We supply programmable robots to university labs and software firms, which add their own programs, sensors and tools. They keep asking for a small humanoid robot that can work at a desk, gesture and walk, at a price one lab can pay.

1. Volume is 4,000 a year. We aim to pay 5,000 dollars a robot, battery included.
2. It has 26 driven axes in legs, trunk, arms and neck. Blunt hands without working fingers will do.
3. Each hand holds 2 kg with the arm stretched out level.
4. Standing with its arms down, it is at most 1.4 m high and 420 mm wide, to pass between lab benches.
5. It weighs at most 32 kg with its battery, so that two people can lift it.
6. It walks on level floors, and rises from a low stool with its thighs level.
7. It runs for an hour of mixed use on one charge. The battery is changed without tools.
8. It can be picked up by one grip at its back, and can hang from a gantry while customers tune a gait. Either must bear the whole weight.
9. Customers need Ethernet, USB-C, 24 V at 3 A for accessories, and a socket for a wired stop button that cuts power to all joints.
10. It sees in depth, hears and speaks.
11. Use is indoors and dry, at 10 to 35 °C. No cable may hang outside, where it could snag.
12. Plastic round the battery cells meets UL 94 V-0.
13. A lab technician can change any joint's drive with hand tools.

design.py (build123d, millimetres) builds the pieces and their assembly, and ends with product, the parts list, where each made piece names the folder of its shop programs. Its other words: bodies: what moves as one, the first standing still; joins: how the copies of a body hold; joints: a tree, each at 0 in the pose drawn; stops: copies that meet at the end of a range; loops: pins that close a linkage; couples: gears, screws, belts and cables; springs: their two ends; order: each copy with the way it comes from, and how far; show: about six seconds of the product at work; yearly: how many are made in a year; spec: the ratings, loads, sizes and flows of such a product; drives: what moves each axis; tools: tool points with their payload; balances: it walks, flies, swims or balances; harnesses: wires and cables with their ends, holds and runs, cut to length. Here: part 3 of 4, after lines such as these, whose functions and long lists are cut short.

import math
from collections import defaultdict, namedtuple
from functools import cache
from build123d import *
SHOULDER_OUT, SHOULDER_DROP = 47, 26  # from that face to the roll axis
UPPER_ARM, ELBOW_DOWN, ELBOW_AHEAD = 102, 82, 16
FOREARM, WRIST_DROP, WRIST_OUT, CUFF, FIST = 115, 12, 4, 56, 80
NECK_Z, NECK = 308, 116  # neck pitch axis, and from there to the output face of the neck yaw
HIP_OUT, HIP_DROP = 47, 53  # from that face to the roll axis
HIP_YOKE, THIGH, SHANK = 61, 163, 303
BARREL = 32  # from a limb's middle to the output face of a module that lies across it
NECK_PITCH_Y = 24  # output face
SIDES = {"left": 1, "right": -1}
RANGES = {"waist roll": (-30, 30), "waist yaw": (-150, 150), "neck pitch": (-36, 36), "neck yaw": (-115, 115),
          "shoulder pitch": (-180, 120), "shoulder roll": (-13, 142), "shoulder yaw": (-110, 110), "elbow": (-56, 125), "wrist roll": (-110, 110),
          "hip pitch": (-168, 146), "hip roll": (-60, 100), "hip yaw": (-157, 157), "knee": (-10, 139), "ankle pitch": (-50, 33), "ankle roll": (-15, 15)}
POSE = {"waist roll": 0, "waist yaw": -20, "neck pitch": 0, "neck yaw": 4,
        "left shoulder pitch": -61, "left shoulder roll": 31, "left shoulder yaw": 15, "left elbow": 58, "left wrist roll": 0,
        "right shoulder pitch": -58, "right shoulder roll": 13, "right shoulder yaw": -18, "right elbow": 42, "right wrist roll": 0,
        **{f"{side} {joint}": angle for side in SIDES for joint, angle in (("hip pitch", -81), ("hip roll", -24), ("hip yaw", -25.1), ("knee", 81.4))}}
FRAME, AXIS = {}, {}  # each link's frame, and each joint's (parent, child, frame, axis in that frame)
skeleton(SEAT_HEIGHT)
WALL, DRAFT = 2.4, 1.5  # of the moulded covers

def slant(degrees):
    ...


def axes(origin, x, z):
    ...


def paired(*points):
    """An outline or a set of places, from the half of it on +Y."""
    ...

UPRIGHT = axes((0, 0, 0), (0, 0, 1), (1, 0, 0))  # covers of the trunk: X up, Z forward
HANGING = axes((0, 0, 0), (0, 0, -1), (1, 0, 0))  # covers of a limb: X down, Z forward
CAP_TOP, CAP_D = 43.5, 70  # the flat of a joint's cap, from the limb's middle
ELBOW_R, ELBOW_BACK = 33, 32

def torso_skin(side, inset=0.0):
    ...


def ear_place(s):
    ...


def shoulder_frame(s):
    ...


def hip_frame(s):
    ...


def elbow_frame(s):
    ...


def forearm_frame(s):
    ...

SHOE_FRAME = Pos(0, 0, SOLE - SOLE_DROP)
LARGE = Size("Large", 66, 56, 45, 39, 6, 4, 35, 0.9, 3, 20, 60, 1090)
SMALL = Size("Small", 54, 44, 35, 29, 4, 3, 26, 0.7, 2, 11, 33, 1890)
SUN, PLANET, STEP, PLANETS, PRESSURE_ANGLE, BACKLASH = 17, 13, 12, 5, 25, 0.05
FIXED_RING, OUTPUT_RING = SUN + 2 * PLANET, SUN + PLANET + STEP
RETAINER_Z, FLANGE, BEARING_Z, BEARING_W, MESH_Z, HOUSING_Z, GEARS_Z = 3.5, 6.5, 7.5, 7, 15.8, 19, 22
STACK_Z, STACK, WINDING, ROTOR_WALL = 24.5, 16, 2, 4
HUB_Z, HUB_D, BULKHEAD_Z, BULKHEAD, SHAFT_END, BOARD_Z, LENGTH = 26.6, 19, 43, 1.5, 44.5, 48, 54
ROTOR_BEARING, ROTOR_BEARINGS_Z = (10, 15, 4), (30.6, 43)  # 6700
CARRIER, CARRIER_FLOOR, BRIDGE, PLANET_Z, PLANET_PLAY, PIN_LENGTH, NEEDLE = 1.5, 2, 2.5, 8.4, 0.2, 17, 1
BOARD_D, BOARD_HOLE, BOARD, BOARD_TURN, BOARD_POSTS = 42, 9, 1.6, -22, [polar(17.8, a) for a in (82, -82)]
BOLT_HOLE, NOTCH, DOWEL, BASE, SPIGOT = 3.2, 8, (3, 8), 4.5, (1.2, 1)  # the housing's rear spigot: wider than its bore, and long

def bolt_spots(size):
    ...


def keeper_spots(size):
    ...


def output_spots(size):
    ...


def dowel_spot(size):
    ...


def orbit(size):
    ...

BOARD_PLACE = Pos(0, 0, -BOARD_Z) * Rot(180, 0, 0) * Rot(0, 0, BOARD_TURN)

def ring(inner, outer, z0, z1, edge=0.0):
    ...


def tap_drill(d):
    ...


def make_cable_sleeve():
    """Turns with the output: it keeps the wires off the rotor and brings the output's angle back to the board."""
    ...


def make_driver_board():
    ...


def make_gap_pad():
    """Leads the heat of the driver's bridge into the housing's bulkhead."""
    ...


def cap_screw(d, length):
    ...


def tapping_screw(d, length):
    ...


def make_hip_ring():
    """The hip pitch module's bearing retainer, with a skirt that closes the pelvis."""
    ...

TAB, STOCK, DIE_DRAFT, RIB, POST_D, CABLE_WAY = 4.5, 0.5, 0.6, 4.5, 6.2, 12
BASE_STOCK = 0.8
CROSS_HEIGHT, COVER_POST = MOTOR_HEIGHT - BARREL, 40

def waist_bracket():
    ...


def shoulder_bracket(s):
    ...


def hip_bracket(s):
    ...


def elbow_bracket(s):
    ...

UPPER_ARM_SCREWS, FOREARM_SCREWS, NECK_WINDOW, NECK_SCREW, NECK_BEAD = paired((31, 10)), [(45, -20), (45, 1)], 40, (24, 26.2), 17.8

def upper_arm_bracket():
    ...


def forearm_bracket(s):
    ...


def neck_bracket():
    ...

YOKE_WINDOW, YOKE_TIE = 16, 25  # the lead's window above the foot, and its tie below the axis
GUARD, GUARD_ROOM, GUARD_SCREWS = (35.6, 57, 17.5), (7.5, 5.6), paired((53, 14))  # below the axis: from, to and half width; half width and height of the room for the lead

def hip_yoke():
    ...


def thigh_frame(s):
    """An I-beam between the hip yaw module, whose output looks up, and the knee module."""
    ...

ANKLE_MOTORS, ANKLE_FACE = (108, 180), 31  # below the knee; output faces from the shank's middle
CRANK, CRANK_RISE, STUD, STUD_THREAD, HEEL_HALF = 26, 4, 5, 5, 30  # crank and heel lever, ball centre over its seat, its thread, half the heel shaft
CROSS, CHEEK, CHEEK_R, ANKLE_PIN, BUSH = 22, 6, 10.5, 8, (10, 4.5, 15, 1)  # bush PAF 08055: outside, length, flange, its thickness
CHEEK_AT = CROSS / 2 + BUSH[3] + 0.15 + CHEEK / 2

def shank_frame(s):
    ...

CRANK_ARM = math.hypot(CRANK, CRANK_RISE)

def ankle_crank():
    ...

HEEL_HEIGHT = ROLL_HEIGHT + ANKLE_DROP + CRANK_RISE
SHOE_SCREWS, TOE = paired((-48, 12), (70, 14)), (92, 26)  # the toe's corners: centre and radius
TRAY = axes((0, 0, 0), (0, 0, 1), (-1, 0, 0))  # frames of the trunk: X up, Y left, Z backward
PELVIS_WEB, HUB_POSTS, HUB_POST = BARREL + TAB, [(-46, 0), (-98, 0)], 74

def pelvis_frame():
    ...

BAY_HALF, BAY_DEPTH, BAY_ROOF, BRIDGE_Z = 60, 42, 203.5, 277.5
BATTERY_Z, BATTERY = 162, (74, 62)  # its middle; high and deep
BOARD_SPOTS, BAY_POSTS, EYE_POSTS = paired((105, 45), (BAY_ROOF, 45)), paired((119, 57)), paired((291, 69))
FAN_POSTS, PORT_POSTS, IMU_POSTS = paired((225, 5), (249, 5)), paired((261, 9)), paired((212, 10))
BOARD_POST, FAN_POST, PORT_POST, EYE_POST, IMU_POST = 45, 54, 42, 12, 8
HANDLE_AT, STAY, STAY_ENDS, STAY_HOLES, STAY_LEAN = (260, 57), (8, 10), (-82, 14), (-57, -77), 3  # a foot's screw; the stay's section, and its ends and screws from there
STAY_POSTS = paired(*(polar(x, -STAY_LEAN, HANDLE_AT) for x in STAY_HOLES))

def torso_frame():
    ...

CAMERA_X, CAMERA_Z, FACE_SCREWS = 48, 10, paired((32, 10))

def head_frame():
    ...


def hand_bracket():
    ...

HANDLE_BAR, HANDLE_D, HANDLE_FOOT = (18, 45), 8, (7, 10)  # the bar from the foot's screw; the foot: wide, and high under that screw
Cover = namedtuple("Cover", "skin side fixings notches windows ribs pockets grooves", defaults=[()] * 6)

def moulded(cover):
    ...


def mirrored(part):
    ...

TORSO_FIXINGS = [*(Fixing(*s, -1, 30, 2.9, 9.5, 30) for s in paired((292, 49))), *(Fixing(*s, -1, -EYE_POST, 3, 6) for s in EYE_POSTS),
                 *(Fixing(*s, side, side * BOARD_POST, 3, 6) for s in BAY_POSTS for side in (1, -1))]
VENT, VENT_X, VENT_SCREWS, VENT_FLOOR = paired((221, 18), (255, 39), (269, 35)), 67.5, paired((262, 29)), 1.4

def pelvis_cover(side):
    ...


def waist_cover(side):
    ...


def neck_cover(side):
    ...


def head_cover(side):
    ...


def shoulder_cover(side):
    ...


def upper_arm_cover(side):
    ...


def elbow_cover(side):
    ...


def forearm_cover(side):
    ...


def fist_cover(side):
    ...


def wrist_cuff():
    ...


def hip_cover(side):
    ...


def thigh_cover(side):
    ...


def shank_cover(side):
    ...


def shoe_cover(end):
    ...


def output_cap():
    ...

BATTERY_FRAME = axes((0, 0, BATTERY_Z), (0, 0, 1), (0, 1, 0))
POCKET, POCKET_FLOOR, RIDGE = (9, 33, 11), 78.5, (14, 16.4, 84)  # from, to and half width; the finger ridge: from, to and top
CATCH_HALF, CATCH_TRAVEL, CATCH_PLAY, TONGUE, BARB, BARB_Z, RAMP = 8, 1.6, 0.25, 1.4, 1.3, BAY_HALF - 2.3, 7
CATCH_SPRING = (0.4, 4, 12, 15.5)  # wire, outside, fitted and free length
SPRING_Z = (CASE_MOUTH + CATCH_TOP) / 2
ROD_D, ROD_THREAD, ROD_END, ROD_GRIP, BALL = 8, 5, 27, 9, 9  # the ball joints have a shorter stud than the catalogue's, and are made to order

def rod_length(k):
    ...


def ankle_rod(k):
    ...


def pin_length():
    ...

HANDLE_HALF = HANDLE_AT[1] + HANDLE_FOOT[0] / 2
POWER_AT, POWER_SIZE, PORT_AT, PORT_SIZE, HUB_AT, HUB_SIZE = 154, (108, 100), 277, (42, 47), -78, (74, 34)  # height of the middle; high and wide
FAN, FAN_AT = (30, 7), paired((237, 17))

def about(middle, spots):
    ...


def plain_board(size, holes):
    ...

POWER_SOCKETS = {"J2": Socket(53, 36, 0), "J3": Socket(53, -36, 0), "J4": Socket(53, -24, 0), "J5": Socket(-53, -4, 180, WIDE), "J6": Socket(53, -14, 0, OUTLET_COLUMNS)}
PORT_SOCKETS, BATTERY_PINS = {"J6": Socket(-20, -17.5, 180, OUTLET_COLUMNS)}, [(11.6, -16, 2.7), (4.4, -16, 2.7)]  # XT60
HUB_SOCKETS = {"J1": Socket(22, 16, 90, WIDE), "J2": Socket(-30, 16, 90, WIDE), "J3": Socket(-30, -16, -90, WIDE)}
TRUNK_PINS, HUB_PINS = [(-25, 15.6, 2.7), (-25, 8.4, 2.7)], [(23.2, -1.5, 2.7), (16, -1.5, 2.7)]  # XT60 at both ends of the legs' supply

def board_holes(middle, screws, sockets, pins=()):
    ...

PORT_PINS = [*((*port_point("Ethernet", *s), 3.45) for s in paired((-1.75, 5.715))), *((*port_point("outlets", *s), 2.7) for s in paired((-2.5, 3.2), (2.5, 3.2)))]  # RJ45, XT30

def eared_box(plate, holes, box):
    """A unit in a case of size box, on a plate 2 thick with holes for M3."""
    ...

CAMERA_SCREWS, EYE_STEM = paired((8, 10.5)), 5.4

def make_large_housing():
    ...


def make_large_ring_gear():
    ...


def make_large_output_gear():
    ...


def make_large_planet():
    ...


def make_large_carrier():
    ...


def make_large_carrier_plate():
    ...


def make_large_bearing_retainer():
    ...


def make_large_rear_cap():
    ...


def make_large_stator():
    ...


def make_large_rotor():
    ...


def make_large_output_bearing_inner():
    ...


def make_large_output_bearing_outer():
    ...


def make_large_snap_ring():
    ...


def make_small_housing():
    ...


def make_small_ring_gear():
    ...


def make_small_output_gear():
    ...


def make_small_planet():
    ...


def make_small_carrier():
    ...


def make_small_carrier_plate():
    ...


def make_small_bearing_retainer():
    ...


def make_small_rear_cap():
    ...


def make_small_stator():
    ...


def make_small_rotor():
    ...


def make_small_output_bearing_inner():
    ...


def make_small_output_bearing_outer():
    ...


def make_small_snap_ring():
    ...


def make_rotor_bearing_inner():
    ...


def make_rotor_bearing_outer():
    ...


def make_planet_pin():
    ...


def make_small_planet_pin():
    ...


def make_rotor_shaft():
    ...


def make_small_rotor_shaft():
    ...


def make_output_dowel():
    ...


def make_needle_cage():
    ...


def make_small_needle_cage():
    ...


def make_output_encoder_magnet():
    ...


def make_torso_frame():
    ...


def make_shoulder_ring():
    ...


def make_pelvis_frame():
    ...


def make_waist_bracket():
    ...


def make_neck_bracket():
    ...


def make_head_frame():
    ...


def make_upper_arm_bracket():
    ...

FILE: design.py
@cache
def make_face_shell():
    return moulded(head_cover(1))


@cache
def make_head_shell():
    return moulded(head_cover(-1))


@cache
def make_shoulder_top_cover():
    return moulded(shoulder_cover(1))


@cache
def make_shoulder_bottom_cover():
    return moulded(shoulder_cover(-1))


@cache
def make_upper_arm_front_cover():
    return moulded(upper_arm_cover(1))


@cache
def make_upper_arm_rear_cover():
    return moulded(upper_arm_cover(-1))


@cache
def make_hip_outer_cover():
    return moulded(hip_cover(1))


@cache
def make_hip_inner_cover():
    return moulded(hip_cover(-1))


@cache
def make_thigh_front_cover():
    return moulded(thigh_cover(1))


@cache
def make_thigh_rear_cover():
    return moulded(thigh_cover(-1))


@cache
def make_shin_cover():
    return moulded(shank_cover(1))


@cache
def make_calf_cover():
    return moulded(shank_cover(-1))


@cache
def make_toe_cover():
    return moulded(shoe_cover(1))


@cache
def make_heel_cover():
    return moulded(shoe_cover(-1))


@cache
def make_right_elbow_outer_cover():
    return moulded(elbow_cover(1))


@cache
def make_left_elbow_outer_cover():
    return mirrored(make_right_elbow_outer_cover())


@cache
def make_right_elbow_inner_cover():
    return moulded(elbow_cover(-1))


@cache
def make_left_elbow_inner_cover():
    return mirrored(make_right_elbow_inner_cover())


@cache
def make_right_forearm_outer_cover():
    return moulded(forearm_cover(1))


@cache
def make_left_forearm_outer_cover():
    return mirrored(make_right_forearm_outer_cover())


@cache
def make_right_forearm_inner_cover():
    return moulded(forearm_cover(-1))


@cache
def make_left_forearm_inner_cover():
    return mirrored(make_right_forearm_inner_cover())


@cache
def make_right_fist_back():
    return moulded(fist_cover(1))


@cache
def make_left_fist_back():
    return mirrored(make_right_fist_back())


@cache
def make_right_fist_palm():
    return moulded(fist_cover(-1))


@cache
def make_left_fist_palm():
    return mirrored(make_right_fist_palm())


@cache
def make_wrist_cuff():
    return moulded(wrist_cuff())


@cache
def make_output_cap():
    return moulded(output_cap())


@cache
def make_catch_spring():
    return ring(CATCH_SPRING[1] - 2 * CATCH_SPRING[0], CATCH_SPRING[1], 0, CATCH_SPRING[2])


@cache
def make_handle_bar():
    return ring(0, HANDLE_D, -HANDLE_HALF, HANDLE_HALF)


@cache
def make_upper_ankle_rod():
    return ankle_rod(0)


@cache
def make_lower_ankle_rod():
    return ankle_rod(1)


@cache
def make_ankle_pin():
    return ring(0, ANKLE_PIN, 0, pin_length(), 0.5)


@cache
def make_power_board():
    return plain_board(POWER_SIZE, board_holes(POWER_AT, BOARD_SPOTS, POWER_SOCKETS, BATTERY_PINS + TRUNK_PINS))


@cache
def make_port_board():
    return plain_board(PORT_SIZE, board_holes(PORT_AT, PORT_POSTS, PORT_SOCKETS, PORT_PINS))


@cache
def make_hub_board():
    return plain_board(HUB_SIZE, board_holes(HUB_AT, HUB_POSTS, HUB_SOCKETS, HUB_PINS))


@cache
def make_inertial_unit():
    return eared_box((10, 28), about(IMU_POSTS[0][0], IMU_POSTS), (10, 13, 8))


@cache
def make_speaker():
    return eared_box((32, 34), about(FAN_AT[0][0], FAN_POSTS[1:3]), (16, 32, 14))


@cache
def make_microphone_array():
    return eared_box((16, 24), paired((5, 9), (-5, 9)), (16, 12, 5))


@cache
def make_screw_m2x5():
    return cap_screw(2, 5)


@cache
def make_screw_m3x6():
    return cap_screw(3, 6)


@cache
def make_screw_m3x10():
    return cap_screw(3, 10)


@cache
def make_screw_m3x12():
    return cap_screw(3, 12)


@cache
def make_screw_m3x16():
    return cap_screw(3, 16)


@cache
def make_screw_m3x20():
    return cap_screw(3, 20)


@cache
def make_screw_m3x55():
    return cap_screw(3, 55)


@cache
def make_screw_m4x10():
    return cap_screw(4, 10)


@cache
def make_tapping_screw_2_2x6_5():
    return tapping_screw(2.2, 6.5)


@cache
def make_tapping_screw_2_2x9_5():
    return tapping_screw(2.2, 9.5)


@cache
def make_tapping_screw_2_2x13():
    return tapping_screw(2.2, 13)


@cache
def make_tapping_screw_2_9x9_5():
    return tapping_screw(2.9, 9.5)


@cache
def make_tapping_screw_2_9x13():
    return tapping_screw(2.9, 13)


# ---------------------------------------------------------------- putting it together
PLACES, BODIES = defaultdict(list), defaultdict(list, pelvis=[])
JOINS, JOINTS, STOPS, SPRINGS, COUPLES, LOOPS, DRIVES, ORDER, HARNESSES = ([] for _ in range(9))
Module = namedtuple("Module", "size at body board last")
MODULES, BENCH = {}, [ORDER]  # BENCH: the steps of the group that is being built, last


def spot(at, *point):
    return [round(v, 3) for v in (at * Pos(*point)).position]


def way(at, *direction):
    return [round(v, 5) for v in (at * Pos(*direction)).position - at.position]


def put(piece, body, at):
    PLACES[piece].append(at)
    BODIES[body].append(f"{piece}-{len(PLACES[piece])}")
    return BODIES[body][-1]


def step(copies, at, *moves):
    """The copies come to their place along these moves, given from the place outward in the frame at."""
    path = [way(at, *m) for m in moves]
    BENCH[-1].append({"put": copies, **({"path": path} if path[1:] else {"from": way(at, *Vector(moves[0]).normalized()), "travel": Vector(moves[0]).length} if path else {})})


def fit(piece, body, at, *moves):
    step([copy := put(piece, body, at)], at, *moves)
    return copy


def fit_all(piece, body, places, travel=30):
    step(copies := [put(piece, body, at) for at in places], places[0], (0, 0, travel))
    return copies


def screw_name(d, length):
    """Machine screws are bought with a locking patch on the thread; it is dry, and harmless to the covers."""
    return f"Screw M{d}x{length}, nylon lock patch" if isinstance(d, int) else f"Tapping screw {d}x{length}"


def screws(d, length, body, at, spots, z=0):
    return fit_all(screw_name(d, length), body, [at * Pos(*s, z) for s in spots], length + 8)


def begin():
    BENCH.append([])


def finish(name):
    ORDER.append({"group": name, "steps": BENCH.pop()})
    return ["@" + name]


def last_copy():
    return BENCH[-1][-1]["put"][-1]


def turning(name, on, moves, at, axis=(0, 0, 1), **more):
    JOINTS.append({"name": name, "type": "hinge", "on": on, "moves": moves, "at": spot(at, 0, 0, 0), "axis": way(at, *axis), **more})


def travel_of(joint):
    return [limit - POSE.get(joint, 0) for limit in RANGES[joint.removeprefix("left ").removeprefix("right ")]]


FLIP, UP, DOWN = Rot(180, 0, 0), (0, 0, 60), (0, 0, -60)


def build_module(joint, size, at, output, fixed, moving, sense, retainer):
    """One joint module, built aside. at, output: the frames of its housing and of its output. sense: 1 if the output turns with the joint's angle."""
    n, spinning, carrier = size.name, f"{joint} rotor", f"{joint} carrier"
    shaft_piece, pin_piece, needle_piece = (name if size is LARGE else f"Small {name.lower()}" for name in ("Rotor shaft", "Planet pin", "Needle cage"))
    carrier_ratio, rotor_ratio = 1 / (1 - FIXED_RING * STEP / (OUTPUT_RING * PLANET)), 1 + FIXED_RING / SUN
    toward = (at.inverse() * output).x_axis.direction
    turned = carrier_ratio * math.degrees(math.atan2(toward.Y, toward.X))
    cage, shaft_at = at * Rot(0, 0, turned), at * Rot(0, 0, turned * rotor_ratio)
    axles = [cage * Rot(0, 0, 360 / PLANETS * k) * Pos(orbit(size), 0) for k in range(PLANETS)]
    # The planets are timed alike: the teeth that their two steps have in line all point the same way.
    planets = [put(f"{n} planet", f"{joint} planet {k + 1}", a * Rot(0, 0, -360 / PLANETS * k - turned * FIXED_RING / PLANET)) for k, a in enumerate(axles)]
    wheels = []
    for k, (wheel, axle) in enumerate(zip(planets, axles), 1):
        begin()
        step([wheel], at)
        fit(needle_piece, carrier, axle, UP)
        wheels.append(finish(f"{joint} planet {k} with needles"))

    begin()
    plates = [fit(f"{n} carrier", carrier, cage * Pos(0, 0, -GEARS_Z - PLANET_PLAY)), fit(f"{n} carrier plate", carrier, cage * Pos(0, 0, PLANET_PLAY - PLANET_Z), UP)]
    welded = finish(f"{joint} welded carrier")
    begin()
    step(welded, at)
    for wheel, axle in zip(wheels, axles):
        step(wheel, axle, (20, 0, 0))
    pins = fit_all(pin_piece, carrier, [a * Pos(0, 0, -GEARS_Z - CARRIER_FLOOR) for a in axles])
    planet_set = finish(f"{joint} planet set")

    begin()
    gear = fit(f"{n} output gear", moving, output)
    step(races := [put(f"{n} output bearing inner", moving, output), put(f"{n} output bearing outer", fixed, at)], at, UP)
    fit(f"{n} snap ring", moving, output, UP)
    sleeve = fit("Cable sleeve", moving, output, DOWN)
    output_set = finish(f"{joint} output set")

    # The shaft stands on its sun gear's face while the rotor and the bearings are pressed on, each bearing by its inner ring.
    # The front bearing stops on the rotor's hub; a stepped sleeve that bottoms on the shaft's end sets the rear one.
    begin()
    shaft, magnets = fit(shaft_piece, spinning, shaft_at), fit(f"{n} rotor", spinning, shaft_at, DOWN)
    bearings = [[put("Rotor bearing outer", fixed, at * Pos(0, 0, -z)), put("Rotor bearing inner", spinning, at * Pos(0, 0, -z))] for z in ROTOR_BEARINGS_Z[::-1]]
    for pair in bearings[::-1]:
        step(pair, at, DOWN)
    rotor_set = finish(f"{joint} rotor set")

    begin()
    housing = fit(f"{n} housing", fixed, at)
    coils = fit(f"{n} stator", fixed, at, UP)
    step(rotor_set, at, UP)  # the outer rings slide into the hub, down to its shoulder, and are bonded there
    annulus = fit(f"{n} ring gear", fixed, at, UP)
    step(planet_set, at, UP)
    step(output_set, at, UP)
    ring_piece, ring_at = retainer or (f"{n} bearing retainer", Pos(0, 0, -BEARING_Z))
    fit(ring_piece, fixed, at * ring_at, UP)
    screws(3, 20, fixed, at, keeper_spots(size), -RETAINER_Z)
    target = fit("Output encoder magnet", moving, output, DOWN)
    pad = fit("Gap pad", fixed, at * BOARD_PLACE, UP)
    board = fit("Driver board", fixed, at * BOARD_PLACE, UP)
    screws(2, 5, fixed, at * BOARD_PLACE, BOARD_POSTS, BOARD)

    JOINS.extend([[coils, housing, "glue"], [pad, housing, "glue"], [coils, board, "solder"], [magnets, shaft, "press"], [races[0], gear, "press"], [races[1], annulus, "press"],
                  [*plates, "weld"], [sleeve, gear, "press"], [target, sleeve, "glue"], *([a, b, "press"] for a in pins for b in plates),
                  *(join for outer, inner in bearings for join in ([outer, housing, "glue"], [inner, shaft, "press"]))])
    turning(carrier, fixed, carrier, at * Pos(0, 0, -MESH_Z))
    turning(spinning, fixed, spinning, at * Pos(0, 0, -STACK_Z - STACK / 2))
    COUPLES.extend([{"follows": carrier, "drive": joint, "ratio": sense * carrier_ratio, "between": [planets[0], gear], "planet": True},
                    {"follows": spinning, "drive": carrier, "ratio": rotor_ratio, "between": [shaft, planets[0]], "planet": True}])
    for k, (axle, wheel) in enumerate(zip(axles, planets), 1):
        turning(f"{joint} planet {k}", carrier, f"{joint} planet {k}", axle * Pos(0, 0, -MESH_Z))
        COUPLES.append({"follows": f"{joint} planet {k}", "drive": carrier, "ratio": -FIXED_RING / PLANET, "between": [wheel, annulus], "planet": True})
    DRIVES.append({"joint": joint, "by": [coils, magnets], "rated": size.rated, "peak": size.peak, "speed": size.speed, "brake": False})
    MODULES[joint] = Module(size, at, fixed, board, last_copy())
    return finish(f"{joint} module")


Frame = namedtuple("Frame", "piece body at casting")


def frame(piece, body, at, casting):
    return Frame(piece, body, FRAME[body] * at, casting)


def seat_of(link, k):
    return link.at * link.casting.seats[k].at


def mount(joint, holder, k, driven, j, retainer=None):
    """A module goes on seat k of holder and is bolted there. Its output stands ready for seat j of driven."""
    size, at, sense = holder.casting.seats[k].size, seat_of(holder, k), 1
    if joint in AXIS:
        parent, child, place, axis = AXIS[joint]
        along = round(Vector(way(place, *axis)).dot(at.z_axis.direction))
        sense = along if holder.body == parent else -along
        turning(joint, parent, child, at * Pos(0, 0, -BEARING_Z - BEARING_W / 2), (0, 0, along), range=travel_of(joint))
    step(build_module(joint, size, at, seat_of(driven, j), holder.body, driven.body, sense, retainer), at, UP)
    screws(3, 55, holder.body, at, bolt_spots(size), -RETAINER_Z)


def bolt_on(link, k=0, group=None):
    """A casting goes on the output that waits for its seat k: dowel, casting, six screws. Their heads follow the wall's draft."""
    seat, at = link.casting.seats[k], seat_of(link, k)
    dowel = fit("Output dowel", link.body, at * Pos(*dowel_spot(seat.size), 3 - DOWEL[1]), (0, 0, 12))
    gears = [c for c in BODIES[link.body] if "output gear" in c]
    JOINS.append([dowel, min(gears, key=lambda c: (place_of(c).position - at.position).length), "press"])
    step(copies := group or [put(link.piece, link.body, link.at)], at, (0, 0, 70))
    lower = lambda s: abs(seat.at.position.Z) - abs((seat.at * Pos(*s)).position.Z)
    fit_all(screw_name(seat.size.screw, 10), link.body, [at * Pos(*s, TAB + lower(s) * slant(DIE_DRAFT)) for s in output_spots(seat.size)], 14)
    return copies[0]


def fasten(cover, body, at):
    for kind in sorted({(f.d, f.length) for f in cover.fixings if f.head == cover.side}):
        places = [at * Pos(f.x, f.y, f.joint + f.head * f.floor) * (FLIP if f.head < 0 else Pos()) for f in cover.fixings if f.head == cover.side and (f.d, f.length) == kind]
        fit_all(screw_name(*kind), body, places, 90)


def close(pieces, cover, body, at, flipped=False, travel=70, aslant=0):
    """The two halves of a cover, the one on +Z first, and their screws. None: that half is fitted at another step."""
    halves = [(fit(piece, body, at, (aslant * (side < 0), 0, side * travel)), cover(side)) for piece, side in zip(pieces, (1, -1)) if piece]
    for copy, half in halves:
        fasten(half._replace(fixings=[f._replace(y=-f.y) for f in half.fixings]) if flipped else half, body, at)
    return [copy for copy, _ in halves]


def stick(piece, body, at, *onto):
    copy = fit(piece, body, at, (0, 0, 20))
    JOINS.extend([copy, other, "glue"] for other in onto)
    return copy


def cap_rear(joint, holder, *moves, piece=None):
    m = MODULES[joint]
    copy = put(piece or f"{m.size.name} rear cap", m.body, m.at * Pos(0, 0, -2 * BARREL) * FLIP if piece else m.at)
    step([copy], m.at, *(moves or [(0, 0, -12)]))
    JOINS.append([copy, holder, "glue"])


# ---------------------------------------------------------------- wiring
Port = namedtuple("Port", "end points")  # points lead away from the plug
WIRE_Z = -BOARD_Z - 4


def place_of(copy):
    piece, _, number = copy.rpartition("-")
    return PLACES[piece][int(number) - 1]


def on_board(copy, ref, at, *points, out=(1, 0, 0), **more):
    """out: the way the plug comes out, in the board's frame."""
    return Port({"board": copy, "ref": ref, "out": way(place_of(copy), *out), "keyed": "label", **more}, [spot(at, *p) for p in points])


def on_driver(joint, ref, points, bench, **more):
    """Points in the module's frame. bench: it is plugged before the module is mounted."""
    # The plug comes out along X; the one degree that is added says on which side of its socket it is drawn
    m = MODULES[joint]
    return on_board(m.board, ref, m.at, *points, out=(1, -0.02 if ref == "J1" else 0.02, 0), **more, **({"after": m.last} if bench else {}))


def rim_port(joint, *points, bench=False, **more):
    """The driver's socket that is reached through the notch in the housing."""
    return on_driver(joint, "J1", [(MODULES[joint].size.bore / 2 + 2, -0.5, WIRE_Z), *points], bench, **more)


def bore_port(joint, bench=False):
    """The driver's socket that is reached through the hollow centre. Its housing goes on after threading."""
    loop = [spot(BOARD_PLACE, *p) for p in ((14.5, -5.5, 5.8), (9, 0, 6.2), (2, 0, 4.4))]
    return on_driver(joint, "J2", [*loop, *((0, 0, z) for z in (2 - BOARD_Z, -25, -3))], bench, fitted_in_place=True)


def tape(copy, at, point, along):
    return {"by": "tape", "on": copy, "at": spot(at, *point), "along": way(at, *along)}


def tie(copy, at, point, along):
    return {"tie": copy, "at": spot(at, *point), "along": way(at, *along)}


def harness(name, a, b, wires, points=(), twisted=True):
    """Among the points stand the tapes and ties that hold it."""
    lengths = CUT_LENGTHS.get(key := name.removesuffix(" lead")) or CUT_LENGTHS[key.partition(" ")[2]]
    holds, middle = {}, []
    for p in points:
        if isinstance(p, dict):
            holds[hold := f"hold {len(holds) + 1}"] = p
        middle += [hold, lengths[len(holds)]] if isinstance(p, dict) else [p]
    HARNESSES.append({"name": name, "after": last_copy(), "ends": {"a": a.end, "b": b.end}, "holds": holds,
                      "runs": [{"via": ["a", lengths[0], *a.points, *middle, *b.points[::-1], "b"], **({"cover": "twisted"} if twisted else {})}],
                      "wires": [[net, f"a.{pin}", f"b.{pin}", kind, amps] for pin, (net, kind, amps) in enumerate(wires, 1) if kind]})


# The supply in a lead: how many wires each pole has, and their kind.
ARM_WIRES, WAIST_WIRES, LEG_WIRES, ANKLE_WIRES, NO_WIRES = (1, "AWG22 silicone"), (2, "AWG22 PTFE"), (3, "AWG20 PTFE"), (3, "AWG22 PTFE"), (1, None)


def bus(name, a, b, amps, at=None, points=(), chain=None, supply="VBUS", power=ARM_WIRES):
    """chain: the name of its data pair on the power board, if it starts there. supply: the net of its plus pole."""
    count, kind = power
    poles = [(net, kind and kind.replace(" ", f" {colour} "), round(amps / count, 2)) for net, colour in ((supply, "red"), ("GND", "black"))]
    data = [((f"{chain}_{line}>" if chain else "") + f"RS485_{line}", f"AWG26 {colour} PTFE", 0.05) for line, colour in (("A", "yellow"), ("B", "white"))]
    harness(name, a, b, poles + data + poles * (count - 1), [p if isinstance(p, dict) else spot(at, *p) for p in points])


def across(first, second, link, amps, *points, **more):
    """From a bore through a cross bracket to the next module's notch; points in the bracket's frame."""
    r = MODULES[second].size.d / 2
    bus(f"{second} lead", bore_port(first, bench=True), rim_port(second, (r + 4, 0, WIRE_Z + 4)), amps, link.at, points, **more)


CUT_LENGTHS = {"battery": [60], "computer": [125], "fan": [28], "outlet": [65], "port": [135], "inertial": [50], "speaker": [35], "camera": [110, 65, 265], "microphone": [60],
               "waist yaw": [100], "waist roll": [170], "hub": [305], "leg supply": [465], "neck pitch": [85, 45], "neck yaw": [190],
               "shoulder pitch": [100], "left shoulder roll": [165], "right shoulder roll": [170], "left shoulder yaw": [170], "right shoulder yaw": [175],
               "left elbow": [195], "right elbow": [200], "wrist roll": [200], "hip pitch": [105], "left hip roll": [215], "right hip roll": [210], "left hip yaw": [125, 150], "right hip yaw": [100, 150],
               "knee": [105, 60], "left upper ankle crank": [240], "right upper ankle crank": [232], "lower ankle crank": [125, 65]}
OVER_TAB = TAB + 2.4  # of a lead that runs along the outside of a tab


# ---------------------------------------------------------------- the order of assembly
WAIST_PLACE, WAIST_WAY = axes((-CROSS_HEIGHT, 0, 0), (0, 0, -1), (1, 0, 0)), (-39, 0, CROSS_HEIGHT - 2)


def trunk():
    torso = frame("Torso frame", "torso", TRAY, torso_frame())
    waist = frame("Waist bracket", "waist", WAIST_PLACE, waist_bracket())
    pelvis = frame("Pelvis frame", "pelvis", Pos(PELVIS_WEB, 0, 0) * TRAY, pelvis_frame())
    fit(torso.piece, "torso", torso.at)
    mount("waist yaw", torso, 0, waist, 0)
    bolt_on(waist)
    mount("waist roll", waist, 1, pelvis, 0)
    across("waist yaw", "waist roll", waist, 0, WAIST_WAY, power=NO_WIRES)
    close(("Waist front cover", None), waist_cover, "waist", FRAME["waist"] * UPRIGHT)
    bolt_on(pelvis)
    return torso, pelvis


def leg_supply(hub, down):
    """One heavy pair from the power board to the hub. It passes through both waist modules beside their own leads, and through none of their plugs."""
    board, t = "Power board-1", FRAME["torso"]
    start = Port({"board": board, "ref": "J10", "out": way(t, 0, 0, -1), "keyed": "label", "after": board}, [spot(t, *p) for p in ((-50, 12, 90), (-45, 7, 86), (-40, 3, 94))])
    inward = [(36, 2, WIRE_Z), (24, 2, WIRE_Z), (10, 0, WIRE_Z - 1.5), (3, 0, WIRE_Z), *((1, 0, z) for z in (2 - BOARD_Z, -25, -3))]
    yaw, roll = ([spot(MODULES[joint].at, *p) for p in inward] for joint in ("waist yaw", "waist roll"))
    harness("leg supply lead", start, hub, [("GND", "AWG14 black PTFE", 4.3), ("LEGS_V>VBUS", "AWG14 red PTFE", 4.3)],
            [*yaw, spot(FRAME["waist"] * WAIST_PLACE, *WAIST_WAY), *roll, *down], twisted=False)


def hips(pelvis):
    links = {side: frame(f"{side.title()} hip bracket", f"{side} hip", axes((-CROSS_HEIGHT, s * HIP_OUT, -HIP_DROP), (0, s, 0), (1, 0, 0)), hip_bracket(s)) for side, s in SIDES.items()}
    for k, side in enumerate(SIDES, 1):
        mount(f"{side} hip pitch", pelvis, k, links[side], 0, retainer=("Hip ring", Pos()))
    hub = fit("Hub board", "pelvis", at := pelvis.at * Pos(HUB_AT, 0, HUB_POST), UP)
    screws(3, 6, "pelvis", at, about(HUB_AT, HUB_POSTS), BOARD)
    down = [(-8, 0, -3), (-30, 0, -3), (-52, 0, -3), (-60, 0, 5), (-59, 0, 40), (-57, 2, 62)]
    bus("hub lead", bore_port("waist roll"), on_board(hub, "J1", at, (22, 30, 5), (30, 34, 3), (36, 26, -3), (30, 12, -6), out=(0, 1, 0)), 0.3, pelvis.at, down,
        supply="VBUS>WAIST_V", power=WAIST_WIRES)
    leg_supply(on_board(hub, "J4", at, (20, -40, 5), (26, -44, 0), (30, -32, -5), (26, -14, -8), out=(0, -1, 0), fitted_in_place=True),
               [spot(pelvis.at, x, -4 * (k > 0), z) for k, (x, _, z) in enumerate(down)])
    for ref, (side, s) in zip(("J2", "J3"), SIDES.items()):
        bus(f"{side} hip pitch lead", on_board(hub, ref, at, (-26, s * 30, 5), (-10, s * 29, 5), out=(0, s, 0), fitted_in_place=True), rim_port(f"{side} hip pitch", (39, 0, WIRE_Z), bench=True), 2,
            supply=f"{side.upper()}_V>VBUS", power=LEG_WIRES)
    cap_rear("waist roll", "Waist bracket-1")
    close((None, "Waist rear cover"), waist_cover, "waist", FRAME["waist"] * UPRIGHT)
    close(("Pelvis front cover", "Pelvis rear cover"), pelvis_cover, "pelvis", FRAME["pelvis"] * UPRIGHT, travel=100)
    return links

def leg(side, hip):
    s, name = SIDES[side], side.title()
    pitch, roll, yaw, knee = (f"{side} {j}" for j in ("hip pitch", "hip roll", "hip yaw", "knee"))
    yoke = frame("Hip yoke", f"{side} hip yoke", Pos(0, 0, -HIP_YOKE - STOCK), hip_yoke())
    thigh = frame(f"{name} thigh frame", f"{side} thigh", HANGING, thigh_frame(s))
    shank = frame(f"{name} shank frame", f"{side} shank", HANGING, shank_frame(s))
    close((None, "Hip inner cover"), hip_cover, hip.body, covers := FRAME[hip.body] * hip_frame(s), travel=-70)
    bracket = bolt_on(hip)
    mount(roll, hip, 1, yoke, 0)
    across(pitch, roll, hip, 1.8, (-36, s * 52, CROSS_HEIGHT), (-20, s * 43, 21), power=LEG_WIRES)
    close(("Hip outer cover", None), hip_cover, hip.body, covers)

    begin()
    beam = fit(thigh.piece, thigh.body, thigh.at)
    mount(yaw, thigh, 0, yoke, 1)
    fork = bolt_on(yoke, 1)
    bolt_on(yoke, 0, finish(f"{side} thigh"))
    bus(f"{yaw} lead", bore_port(roll), bore_port(yaw), 1.5, tab := seat_of(yoke, 0),
        [(7, 0, OVER_TAB), tie(fork, tab, (YOKE_TIE, 0, OVER_TAB), (1, 0, 0)), (45, 0, 0), (47, 0, -20), (54, 0, -31)], power=LEG_WIRES)
    cap_rear(roll, bracket, piece="Hip end cap")
    close(("Hip cap", None), lambda _: output_cap(), yoke.body, seat_of(yoke, 0))
    fit("Hip guard", yoke.body, guard := tab * Pos(0, 0, TAB + GUARD[1] * slant(DIE_DRAFT)), UP)
    screws(3, 6, yoke.body, guard, GUARD_SCREWS, WALL)
    mount(knee, thigh, 1, shank, 0)
    bus(f"{knee} lead", rim_port(yaw, (39, 0, WIRE_Z - 3)), rim_port(knee, (42, 0, WIRE_Z + 1), fitted_in_place=True), 1.4, thigh.at,
        [(72, -s * 4, 36), tape(beam, thigh.at, (104, -s * 19.2, 20), (1, 0, 0))], power=LEG_WIRES)
    close(("Thigh front cover", "Thigh rear cover"), thigh_cover, thigh.body, thigh.at)
    calf = bolt_on(shank)
    ankle(side, shank)
    upper, lower = f"{side} upper ankle crank", f"{side} lower ankle crank"
    bus(f"{upper} lead", bore_port(knee), rim_port(upper, (35, 0, WIRE_Z)), 1, shank.at, [(7, s * (BARREL + OVER_TAB), 0), (38, s * (BARREL + OVER_TAB), 0), (58, s * 37, 16), (70, s * 29, 27)],
        power=ANKLE_WIRES)
    bus(f"{lower} lead", on_driver(upper, "J2", [spot(BOARD_PLACE, 14, -7, 5.5), (24, 2.2, WIRE_Z), (33, 3, WIRE_Z + 5)], False, fitted_in_place=True),
        rim_port(lower, (33, 0, WIRE_Z + 3), fitted_in_place=True), 0.5, shank.at, [(96, s * 8, 32), (120, -s * 2, 31), tape(calf, shank.at, (sum(ANKLE_MOTORS) / 2, -s * 12, 25.9), (1, -s * 0.4, 0))], power=ANKLE_WIRES)
    cap_rear(knee, beam, piece="Knee end cap")
    for joint in (upper, lower):
        cap_rear(joint, calf)
    cap = close(("Knee cap", None), lambda _: output_cap(), shank.body, seat_of(shank, 0), travel=20)
    stick("Knee disc", shank.body, seat_of(shank, 0) * Pos(0, 0, CAP_TOP - BARREL), *cap)
    foot(side, calf)
    close(("Shin cover", "Calf cover"), shank_cover, shank.body, shank.at)


def cranks(side):
    """For the upper and the lower ankle module: its name, the side that its output faces, and its crank."""
    for k, (level, s) in enumerate((("upper", -SIDES[side]), ("lower", SIDES[side]))):
        at = FRAME[f"{side} shank"] * axes((0, s * (ANKLE_FACE - STOCK), -ANKLE_MOTORS[k]), (-CRANK, 0, CRANK_RISE), (0, s, 0))
        yield level, s, Frame("Ankle crank", f"{side} {level} ankle crank", at, ankle_crank())


def ankle(side, shank):
    """Both cranks together pitch the foot; against each other they roll it."""
    pair = f"{side} ankle pitch", f"{side} ankle roll"
    for k, (*_, crank) in enumerate(cranks(side), 1):
        turning(crank.body, shank.body, crank.body, seat_of(shank, k))
        mount(crank.body, shank, k, crank, 0)
        DRIVES[-1].update({"joint": pair[k - 1], "with": pair[k - 2], "speed": ANKLE_SPEEDS[k - 1], **ANKLE_RATING})
        bolt_on(crank)


ANKLE_RATING = {"rated": 2 * SMALL.rated, "peak": 50}
ANKLE_SPEEDS = 1720, round(SMALL.speed * CRANK / (HEEL_HALF + STUD))


def foot(side, calf):
    cross, sole = f"{side} ankle cross", f"{side} foot"
    at, pivot = FRAME[sole] * SHOE_FRAME, FRAME[cross]
    for joint in (f"{side} ankle pitch", f"{side} ankle roll"):
        turning(joint, *AXIS[joint], range=travel_of(joint))

    def bushes(body, holder, centre):
        for turn in (Pos(), FLIP):
            JOINS.append([fit("Ankle bush", body, centre * turn * Pos(0, 0, CHEEK_AT - CHEEK / 2), (0, 0, -9), (30, 0, 0)), holder, "press"])

    pitch_axis, roll_axis = pivot * axes((0, 0, 0), (0, 0, -1), (0, SIDES[side], 0)), FRAME[sole] * axes((0, 0, 0), (0, 0, 1), (1, 0, 0))
    bushes(f"{side} shank", calf, pitch_axis)
    block_copy = fit("Ankle cross", cross, pivot, DOWN)
    pins = [fit("Ankle pin", cross, pitch_axis * Pos(0, 0, -pin_length() / 2), UP)]
    begin()
    plate = fit("Foot plate", sole, at)
    bushes(sole, plate, roll_axis)
    heel = fit("Heel shaft", sole, at * axes((-CRANK, 0, HEEL_HEIGHT), (1, 0, 0), (0, 1, 0)), UP)
    step(finish(sole), at, (0, 0, -25), (-40, 0, 0))
    pins.append(fit("Ankle pin", cross, roll_axis * Pos(0, 0, -pin_length() / 2), (0, 0, 40)))
    JOINS.extend([[heel, plate, "press"], *([p, block_copy, "press"] for p in pins)])
    for k, (level, s, crank) in enumerate(cranks(side)):
        rod, top, bottom = f"{side} {level} ankle rod", crank.at * Pos(CRANK_ARM, 0, STOCK + STUD_THREAD + STUD), at * axes((-CRANK, s * (HEEL_HALF + STUD), HEEL_HEIGHT), (1, 0, 0), (0, s, 0))
        down = (bottom.position - top.position).normalized()
        out = down.cross(top.z_axis.direction).cross(down)
        begin()
        fit(f"{level.title()} ankle rod", rod, axes((top.position + bottom.position) / 2 - down * rod_length(k) / 2, out, down))
        for ball, body, toward in ((top, crank.body, down), (bottom, sole, -down)):
            eye = axes(ball.position, toward, out)
            fit("Lock nut", rod, eye * axes((ROD_END, 0, 0), (0, 1, 0), (1, 0, 0)), (0, 0, -15))
            step([put("Rod end", rod, eye), put("Ball stud", body, ball)], eye, (-15, 0, 0))
        step(finish(rod), top, (0, 0, 20))
        JOINTS.append({"name": rod, "type": "ball", "on": crank.body, "moves": rod, "at": spot(top, 0, 0, 0), "axis": way(top, 0, 0, 1)})
        LOOPS.append({"between": [rod, sole], "type": "ball", "at": spot(bottom, 0, 0, 0), "axis": way(bottom, 0, 0, 1)})
    for piece, move in (("Toe cover", 90), ("Heel cover", -60)):
        fit(piece, sole, at, (0, 0, 6), (move, 0, 25))
    screws(2.9, 13, sole, at * FLIP, SHOE_SCREWS)
    JOINS.append([fit("Sole", sole, at, DOWN), plate, "glue"])


def upper_body(torso):
    neck = frame("Neck bracket", "neck", NECK_PLACE, neck_bracket())
    head = frame("Head frame", "head", Pos(0, 0, -STOCK), head_frame())
    links = {side: frame(f"{side.title()} shoulder bracket", f"{side} shoulder", axes((-CROSS_HEIGHT, s * SHOULDER_OUT, -SHOULDER_DROP), (0, s, 0), (1, 0, 0)), shoulder_bracket(s))
             for side, s in SIDES.items()}
    mount("neck pitch", torso, 3, neck, 0)
    bolt_on(neck)
    mount("neck yaw", neck, 1, head, 0)
    bolt_on(head)
    for k, side in enumerate(SIDES, 1):
        mount(f"{side} shoulder pitch", torso, k, links[side], 0, retainer=("Shoulder ring", Rot(0, 0, -90 * SIDES[side])))
    electrics(torso)
    cap_rear("neck pitch", "Torso frame-1", (0, 0, -4), (-70, 0, 0))
    cap_rear("waist yaw", "Torso frame-1", (0, 0, -4), (0, 24, 0), (0, 0, -46), (0, 76, 0))
    for side in SIDES:
        cap_rear(f"{side} shoulder pitch", "Torso frame-1", (0, 0, -4), (-60, 0, 0))
    close(("Neck front cover", "Neck rear cover"), neck_cover, "neck", FRAME["neck"] * UPRIGHT)

    for s in SIDES.values():
        fit("Handle stay", "torso", torso.at * Pos(HANDLE_AT[0], s * HANDLE_AT[1], BOARD_POST) * Rot(0, 0, -s * STAY_LEAN), UP)
    screws(3, 16, "torso", torso.at, STAY_POSTS, seat := BOARD_POST + STAY[1])
    at = FRAME["torso"] * UPRIGHT
    close(("Chest cover", None), lambda side: Cover(torso_skin, side, TORSO_FIXINGS), "torso", at, travel=100)
    begin()
    fit("Back cover", "torso", at)
    fit("Vent panel", "torso", panel := torso.at * Pos(0, 0, VENT_X), UP)
    screws(2.2, 6.5, "torso", panel, VENT_SCREWS, VENT_FLOOR)
    step(finish("back"), at, (0, 0, -120))
    fasten(Cover(torso_skin, -1, TORSO_FIXINGS), "torso", at)
    feet = [torso.at * axes((HANDLE_AT[0], y, seat), (1, 0, 0), (0, -1, 0)) for y in (HANDLE_AT[1], 0, -HANDLE_AT[1])]
    begin()
    bar = fit("Handle bar", "torso", feet[1] * Pos(*HANDLE_BAR))
    JOINS.extend([fit("Handle foot", "torso", place, move), bar, "glue"] for place, move in zip(feet[::2], (DOWN, UP)))
    step(finish("handle"), torso.at, UP)
    screws(3, 16, "torso", torso.at, paired(HANDLE_AT), seat + HANDLE_FOOT[1])
    fit_all("Lifting eye", "torso", [FRAME["torso"] * Pos(0, y, z + POST_D / 2) for z, y in EYE_POSTS])

    battery()
    shells = close(("Face shell", "Head shell"), head_cover, "head", at := FRAME["head"] * UPRIGHT, travel=100)
    stick("Visor", "head", at, shells[0])
    for s in (1, -1):
        stick("Ear disc", "head", at * ear_place(s), shells[1])
    return links


def battery():
    at, pinched = FRAME["torso"] * BATTERY_FRAME, {f"{level} catch": CATCH_TRAVEL for level in ("upper", "lower")}
    ends = dict(zip(pinched, (at, at * Rot(0, 0, 180))))
    begin()
    spring = fit("Catch spring", "battery", at * axes((-CATCH_SPRING[2] / 2, 0, SPRING_Z), (0, 1, 0), (1, 0, 0)))
    catches = [fit("Battery catch", name, end * Plane.XZ.location, (10, 0, 0)) for name, end in ends.items()]
    latch = finish("latch")
    begin()
    case, cells = fit("Battery case", "battery", at), fit("Battery cell pack", "battery", at, (0, 0, 130))
    step(latch, at, UP)
    door = fit("Battery door", "battery", at, UP)
    step(finish("battery pack"), at, (0, 0, 160))  # the wall of the bay pushes the catches in by their ramps
    JOINS.extend([[cells, case, "glue"], [door, case, "glue"]])
    JOINTS.append({"name": "battery", "type": "slide", "on": "torso", "moves": "battery", "at": spot(at, 0, 0, BAY_HALF), "axis": way(at, 0, 0, 1),
                   "range": [0, 160], "comes_out": True, "after": {"left shoulder pitch": -35, **pinched}, "holds_by": [catches[0], "Torso frame-1"]})
    STOPS.append({"joint": "battery", "at": 0, "between": [cells, "Battery socket-1"]})
    for catch, (name, end) in zip(catches, ends.items()):
        JOINTS.append({"name": name, "type": "slide", "on": "battery", "moves": name, "at": spot(end, RIDGE[1], 0, SPRING_Z), "axis": way(end, -1, 0, 0), "range": [0, CATCH_TRAVEL]})
        STOPS.extend({"joint": name, "at": travel, "between": [catch, door]} for travel in (0, CATCH_TRAVEL))
    SPRINGS.append({"copy": spring, **{word: [name, spot(end, CATCH_SPRING[2] / 2, 0, SPRING_Z)] for word, (name, end) in zip(("from", "to"), ends.items())}})


def socket(copy, plug, at, point, out, row, *points):
    return Port({"on": copy, "by": plug, "at": spot(at, *point), "out": way(at, *out), "row": way(at, *row), "keyed": "label"}, [spot(at, *p) for p in points])


def signals(*nets, gauge="AWG28"):
    colours = ("red", "black", "green", "white", "yellow", "blue", "orange", "grey", "brown", "violet", "pink", "white")
    return [(net, f"{gauge} {colour} PTFE", 0.4 if k < 2 else 0.05) for k, (net, colour) in enumerate(zip(nets, colours))]


def electrics(torso):
    back, front, t, h = torso.at, torso.at * FLIP, FRAME["torso"], FRAME["head"]
    up, down, left = (0, 0, 1), (0, 0, -1), (0, 1, 0)
    contacts = fit("Battery socket", "torso", t * BATTERY_FRAME, (0, 0, 130))
    screws(3, 12, "torso", t * BATTERY_FRAME * FLIP, [(14, 0), (-14, 0)], BAY_HALF + 4)
    units = {}
    for piece, face, middle, z, spots, thick in (("Power board", back, POWER_AT, BOARD_POST, BOARD_SPOTS, BOARD), ("Port board", back, PORT_AT, PORT_POST, PORT_POSTS, BOARD),
                                                 ("Inertial unit", front, IMU_POSTS[0][0], IMU_POST, IMU_POSTS, 2), ("Computer", front, POWER_AT, BOARD_POST, BOARD_SPOTS, 2),
                                                 ("Speaker", front, FAN_AT[0][0], BOARD_POST, FAN_POSTS[1:3], 2)):
        units[piece] = fit(piece, "torso", face * Pos(middle, 0, z), UP)
        screws(3, 6, "torso", face, spots, z + thick)
    fans = fit_all("Fan", "torso", [back * Pos(*s, FAN_POST) for s in FAN_AT])
    screws(3, 12, "torso", back, FAN_POSTS, FAN_POST + FAN[1])
    eyes = h * Pos(CAMERA_X, 0, -STOCK) * Rot(0, -DIE_DRAFT, 0) * Pos(0, 0, CAMERA_Z + STOCK) * UPRIGHT
    camera = fit("Stereo camera", "head", eyes, UP)
    screws(3, 10, "head", eyes * FLIP, CAMERA_SCREWS, 3.65)
    microphones = stick("Microphone array", "head", h * Pos(30, 0, TAB), "Head frame-1")

    power, ports, computer, top = units["Power board"], units["Port board"], units["Computer"], POWER_AT + 40
    harness("battery lead", socket(contacts, "lead", t, (-8, -53, BATTERY_Z), (-1, 0, 0), up, (-36, -53, BATTERY_Z)), on_board(power, "J1", t, (-50, -57, BATTERY_Z), out=(0, -1, 0)),
            [("GND", "AWG12 black PTFE", 7), ("VBAT", "AWG12 red PTFE", 7)])
    bus("waist yaw lead", on_board(power, "J5", t, (-49, -8, 84), (-45, -17, 82), (-40, -20, 92), (-39, -10, 98.5), out=(-1, 0, 0)), rim_port("waist yaw", (34, -2, WIRE_Z), fitted_in_place=True), 0.3,
        chain="LEGS", supply="WAIST_V>VBUS", power=WAIST_WIRES)
    for ref, (side, s) in zip(("J2", "J3"), SIDES.items()):
        bus(f"{side} shoulder pitch lead", on_board(power, ref, t, (-49, s * 37, 230)), rim_port(f"{side} shoulder pitch", (40, 0, WIRE_Z + 1), bench=True), 1,
            chain=side.upper(), supply=f"{side.upper()}_V>VBUS")
    bus("neck pitch lead", on_board(power, "J4", t, (-46, -27, 222), (-30, -30, 255)), rim_port("neck pitch"), 0.4, t,
        [tape("Torso frame-1", t, (-20.9, -28, BRIDGE_Z), up)], "NECK", "NECK_V>VBUS")
    through_neck = [(7, 0, OVER_TAB), (26, 0, OVER_TAB), (NECK_WINDOW - 3, 0, 0), (NECK_WINDOW + 1, 0, -10)]
    yaw = MODULES["neck yaw"]
    bus("neck yaw lead", bore_port("neck pitch"), on_board(yaw.board, "J1", yaw.at * BOARD_PLACE, (14, 9, 11)), 0.2, seat_of(frame("", "neck", NECK_PLACE, neck_bracket()), 0), through_neck)
    chains = [f"{chain}_{line}" for chain in ("LEFT", "RIGHT", "NECK", "LEGS") for line in "AB"]
    harness("computer lead", on_board(power, "J7", t, (-42, 20, 217)), socket(computer, "JST PH 10", t, (52, 24, top), up, left, (44, 22, 214)),
            [("+12V", "AWG24 red silicone", 1.5), ("GND", "AWG24 black silicone", 1.5), *signals("", "", *chains)[2:]], [spot(t, 0, 21, 215)])
    for fan, ref, (side, s) in zip(fans, ("J8", "J9"), SIDES.items()):
        harness(f"{side} fan lead", on_board(power, ref, t), socket(fan, "lead", t, (-FAN_POST, s * 17, 223.5), (1, 0, 0), left, (-46, s * 11, 221)), signals("+12V", "GND"))
    harness("outlet lead", on_board(power, "J6", t, (-45, -15, 230)), on_board(ports, "J6", t, out=(-1, 0, 0), after=ports),
            [("OUTLET_V>VBUS", "AWG20 red silicone", 5), ground := ("GND", "AWG20 black silicone", 4), ("+24V", "AWG22 orange silicone", 3), ("STOP", "AWG26 yellow PTFE", 0.01),
             (None, None, 0), ground])
    harness("port lead", socket(computer, "JST GH 12", t, (52, -26, top), up, left, (44, -24, 214), (20, -19, 236), (0, -18, 250)), on_board(ports, "J7", t, (-24, 0, 268), (-14, -12, 257), out=down),
            signals("+5V", "GND", "USB_P", "USB_N", *(f"MDI{k}_{pole}" for k in range(4) for pole in "PN")))
    harness("inertial lead", socket(computer, "JST GH 4", t, (52, -11, top), up, left, (47, -8, 211)), socket(units["Inertial unit"], "JST GH 4", t, (IMU_POST + 8, 0, IMU_POSTS[0][0]), (1, 0, 0), left),
            signals("+5V", "GND", "IMU_TX", "IMU_RX"))
    harness("speaker lead", socket(computer, "JST GH 2", t, (52, -3, top), up, left), socket(units["Speaker"], "lead", t, (BOARD_POST + 6, 0, FAN_AT[0][0] - 8), down, left), signals("SPK_P", "SPK_N"))
    pitch = MODULES["neck pitch"]
    harness("camera lead", socket(computer, "JST GH 4", t, (52, 5, top), up, left, (46, 0, 216), (24, -15, 234), (2, -17, 256)),
            socket(camera, "JST GH 4", h, (CAMERA_X, 0, CAMERA_Z + 2.6), (-1, 0, 0), left, (12, 0, 13)), signals("+5V", "GND", "CAM_P", "CAM_N", gauge="AWG30"),
            [tie("Torso frame-1", t, (-18, -13.6, PORT_POSTS[0][0]), (-1, 0, 0)),
             *(spot(pitch.at, *p) for p in ((35, 2.5, WIRE_Z), (24, 2.5, WIRE_Z))), tape(pitch.board, pitch.at, (10, 2.5, WIRE_Z + 1), (-1, 0, 0)),
             *(spot(pitch.at, x, 0, z) for x, z in ((2, WIRE_Z), (0, -46), (0, -25), (0, -3))),
             *(spot(FRAME["neck"], 3, NECK_PITCH_Y + z, x) for x, _, z in through_neck), *(spot(yaw.at, 0, 0, z) for z in (-62, -46, 0))])
    HARNESSES[-1]["ends"]["b"]["fitted_in_place"] = True
    harness("microphone lead", socket(camera, "JST GH 4", h, (CAMERA_X, 25, CAMERA_Z + 4), (-1, 0, 0), up, (24, 24, 17), (12, 14, 14)),
            socket(microphones, "lead", h, (22, 6, TAB + 3), (-1, 0, 0), left), signals("+3V3", "GND", "MIC_CLK", "MIC_DATA", gauge="AWG30"))


NECK_PLACE = axes((0, 0, NECK - LENGTH + BASE_STOCK), (0, 1, 0), (0, 0, -1))


def arm(side, shoulder):
    s, name = SIDES[side], side.title()
    pitch, roll, yaw, elbow, wrist = (f"{side} {j}" for j in ("shoulder pitch", "shoulder roll", "shoulder yaw", "elbow", "wrist roll"))
    upper = frame("Upper arm bracket", f"{side} upper arm", Pos(0, 0, LENGTH - BASE_STOCK - UPPER_ARM), upper_arm_bracket())
    link = frame(f"{name} elbow bracket", f"{side} elbow link", axes((ELBOW_AHEAD, -s * CROSS_HEIGHT, -ELBOW_DOWN), (0, 0, -1), (0, s, 0)), elbow_bracket(s))
    fore = frame(f"{name} forearm bracket", f"{side} forearm", axes((FOREARM - LENGTH + BASE_STOCK, s * WRIST_OUT, -WRIST_DROP), (0, s, 0), (-1, 0, 0)), forearm_bracket(s))
    hand = frame("Hand bracket", f"{side} hand", axes((-STOCK, 0, 0), (0, 1, 0), (1, 0, 0)), hand_bracket())

    def along(first, second, bracket, length, amps):
        out = bracket.casting.seats[0].at.position.X
        bus(f"{second} lead", bore_port(first), rim_port(second, (out + 2, 0, WIRE_Z + 1.5), bench=True), amps, seat_of(bracket, 0), [(7, 0, OVER_TAB), (length - LENGTH - 5, 0, OVER_TAB + 0.4)])

    bracket = bolt_on(shoulder)
    mount(roll, shoulder, 1, upper, 0)
    across(pitch, roll, shoulder, 0.8, (-35, s * SHOULDER_DROP, CROSS_HEIGHT - 1.5))
    close(("Shoulder top cover", "Shoulder bottom cover"), shoulder_cover, shoulder.body, FRAME[shoulder.body] * shoulder_frame(s), travel=45, aslant=34)
    bolt_on(upper)
    mount(yaw, upper, 1, link, 0)
    along(roll, yaw, upper, UPPER_ARM, 0.6)
    cap_rear(roll, bracket)
    bracket = bolt_on(link)
    mount(elbow, link, 1, fore, 0)
    across(yaw, elbow, link, 0.4, (-68, s * ELBOW_AHEAD, CROSS_HEIGHT - 1), (-46, s * 15, 16))
    close(("Upper arm front cover", "Upper arm rear cover"), upper_arm_cover, upper.body, FRAME[upper.body] * HANGING, travel=50)
    close((f"{name} elbow outer cover", None), elbow_cover, link.body, covers := FRAME[link.body] * elbow_frame(s), flipped=s > 0)
    bolt_on(fore)
    mount(wrist, fore, 1, hand, 0)
    along(elbow, wrist, fore, FOREARM, 0.2)
    cap_rear(elbow, bracket)
    cap_rear(wrist, f"{fore.piece}-1", (0, 0, -5), (-60, 0, 0))
    inner = close((None, f"{name} elbow inner cover"), elbow_cover, link.body, covers, flipped=s > 0)
    stick("Elbow disc", link.body, covers * Pos(ELBOW_DOWN, -s * ELBOW_AHEAD, -ELBOW_BACK) * FLIP, *inner)
    outer, _ = close((f"{name} forearm outer cover", f"{name} forearm inner cover"), forearm_cover, fore.body, covers := FRAME[fore.body] * forearm_frame(s), flipped=s > 0)
    stick("Elbow disc", fore.body, covers * Pos(0, 0, CAP_TOP - WRIST_OUT), outer)
    bolt_on(hand)
    close(("Wrist cuff", None), lambda _: wrist_cuff(), hand.body, hand.at * Pos(0, 0, STOCK), travel=100)
    close((f"{name} fist back", f"{name} fist palm"), fist_cover, hand.body, FRAME[hand.body] * axes((CUFF, 0, 0), (1, 0, 0), (0, s, 0)), flipped=s > 0, travel=50)


def assemble():
    torso, pelvis = trunk()
    hip_links, shoulder_links = hips(pelvis), upper_body(torso)
    for side in SIDES:
        arm(side, shoulder_links[side])
        leg(side, hip_links[side])


# The thin links between the joints are investment-cast, tempered steel
CAST, CAST_STEEL, SINTERED, SHELL, NYLON = "aluminium A380", "alloy steel 42CrMo4", "sintered steel", "PC-ABS", "PA6-GF30"
WHITE, BLUE, SLATE, BLACK, WHITE_PAINT, BLUE_PAINT = "#e9e7e0 plastic", "#1d2747 plastic", "#434b61 plastic", "black plastic", "#e9e7e0 paint", "#1d2747 paint"


def made(folder, material, finish):
    return {"folder": folder, "material": material, "finish": finish}


def bought(name, **words):
    return {"bought": name, **words}


def thread(male, d, start, end):
    return {"male": male, "d": d, "pitch": round(d - tap_drill(d), 2), "from": start, "to": end}


def both(**angles):
    return {f"{side} {joint.replace('_', ' ')}": angle for side in SIDES for joint, angle in angles.items()}


SHOW = [{"move": {"left elbow": -16, "neck pitch": 12, **both(wrist_roll=45)}, "seconds": 0.7},
        {"move": {"left elbow": 0, "right elbow": -16}, "seconds": 0.5},
        {"move": {"left elbow": -16, "right elbow": 0}, "seconds": 0.5},
        {"move": {"waist yaw": 50, "waist roll": 8, "neck yaw": 60, "neck pitch": -10, "left shoulder pitch": -50, "left shoulder roll": 25, "left elbow": -70,
                  "left knee": -45, "left ankle pitch": 25, "left ankle roll": 8, "left hip pitch": -8, "left hip roll": 10, "left hip yaw": 12}, "seconds": 1.5},
        {"move": {"left shoulder yaw": 30, "left wrist roll": -70, "waist roll": -8,
                  **{f"left {joint}": 0 for joint in ("hip pitch", "hip roll", "hip yaw", "knee", "ankle pitch", "ankle roll")},
                  "right shoulder pitch": 15, "right shoulder roll": 15, "right shoulder yaw": 15,
                  "right knee": -70, "right ankle pitch": -25, "right ankle roll": 8, "right hip pitch": -8, "right hip roll": 10, "right hip yaw": 12}, "seconds": 1.3},
        {"move": {joint: 0 for joint in AXIS}, "seconds": 1.5}]

if __name__ == "__main__":
    assemble()
    assembly = Compound(children=[
        *[at * make_large_housing() for at in PLACES["Large housing"]],  # Large housing
        *[at * make_large_ring_gear() for at in PLACES["Large ring gear"]],  # Large ring gear
        *[at * make_large_output_gear() for at in PLACES["Large output gear"]],  # Large output gear
        *[at * make_large_planet() for at in PLACES["Large planet"]],  # Large planet
        *[at * make_large_carrier() for at in PLACES["Large carrier"]],  # Large carrier
        *[at * make_large_carrier_plate() for at in PLACES["Large carrier plate"]],  # Large carrier plate
        *[at * make_large_bearing_retainer() for at in PLACES["Large bearing retainer"]],  # Large bearing retainer
        *[at * make_large_rear_cap() for at in PLACES["Large rear cap"]],  # Large rear cap
        *[at * make_large_stator() for at in PLACES["Large stator"]],  # Large stator
        *[at * make_large_rotor() for at in PLACES["Large rotor"]],  # Large rotor
        *[at * make_large_output_bearing_inner() for at in PLACES["Large output bearing inner"]],  # Large output bearing inner
        *[at * make_large_output_bearing_outer() for at in PLACES["Large output bearing outer"]],  # Large output bearing outer
        *[at * make_large_snap_ring() for at in PLACES["Large snap ring"]],  # Large snap ring
        *[at * make_small_housing() for at in PLACES["Small housing"]],  # Small housing
        *[at * make_small_ring_gear() for at in PLACES["Small ring gear"]],  # Small ring gear
        *[at * make_small_output_gear() for at in PLACES["Small output gear"]],  # Small output gear
        *[at * make_small_planet() for at in PLACES["Small planet"]],  # Small planet
        *[at * make_small_carrier() for at in PLACES["Small carrier"]],  # Small carrier
        *[at * make_small_carrier_plate() for at in PLACES["Small carrier plate"]],  # Small carrier plate
        *[at * make_small_bearing_retainer() for at in PLACES["Small bearing retainer"]],  # Small bearing retainer
        *[at * make_small_rear_cap() for at in PLACES["Small rear cap"]],  # Small rear cap
        *[at * make_small_stator() for at in PLACES["Small stator"]],  # Small stator
        *[at * make_small_rotor() for at in PLACES["Small rotor"]],  # Small rotor
        *[at * make_small_output_bearing_inner() for at in PLACES["Small output bearing inner"]],  # Small output bearing inner
        *[at * make_small_output_bearing_outer() for at in PLACES["Small output bearing outer"]],  # Small output bearing outer
        *[at * make_small_snap_ring() for at in PLACES["Small snap ring"]],  # Small snap ring
        *[at * make_rotor_shaft() for at in PLACES["Rotor shaft"]],  # Rotor shaft
        *[at * make_small_rotor_shaft() for at in PLACES["Small rotor shaft"]],  # Small rotor shaft
        *[at * make_cable_sleeve() for at in PLACES["Cable sleeve"]],  # Cable sleeve
        *[at * make_driver_board() for at in PLACES["Driver board"]],  # Driver board
        *[at * make_hip_ring() for at in PLACES["Hip ring"]],  # Hip ring
        *[at * make_rotor_bearing_inner() for at in PLACES["Rotor bearing inner"]],  # Rotor bearing inner
        *[at * make_rotor_bearing_outer() for at in PLACES["Rotor bearing outer"]],  # Rotor bearing outer
        *[at * make_planet_pin() for at in PLACES["Planet pin"]],  # Planet pin
        *[at * make_small_planet_pin() for at in PLACES["Small planet pin"]],  # Small planet pin

        *[at * make_output_dowel() for at in PLACES["Output dowel"]],  # Output dowel
        *[at * make_gap_pad() for at in PLACES["Gap pad"]],  # Gap pad
        *[at * make_needle_cage() for at in PLACES["Needle cage"]],  # Needle cage
        *[at * make_small_needle_cage() for at in PLACES["Small needle cage"]],  # Small needle cage
        *[at * make_output_encoder_magnet() for at in PLACES["Output encoder magnet"]],  # Output encoder magnet
        *[at * make_torso_frame() for at in PLACES["Torso frame"]],  # Torso frame
        *[at * make_shoulder_ring() for at in PLACES["Shoulder ring"]],  # Shoulder ring
        *[at * make_pelvis_frame() for at in PLACES["Pelvis frame"]],  # Pelvis frame
        *[at * make_waist_bracket() for at in PLACES["Waist bracket"]],  # Waist bracket
        *[at * make_neck_bracket() for at in PLACES["Neck bracket"]],  # Neck bracket
        *[at * make_head_frame() for at in PLACES["Head frame"]],  # Head frame
        *[at * make_upper_arm_bracket() for at in PLACES["Upper arm bracket"]],  # Upper arm bracket
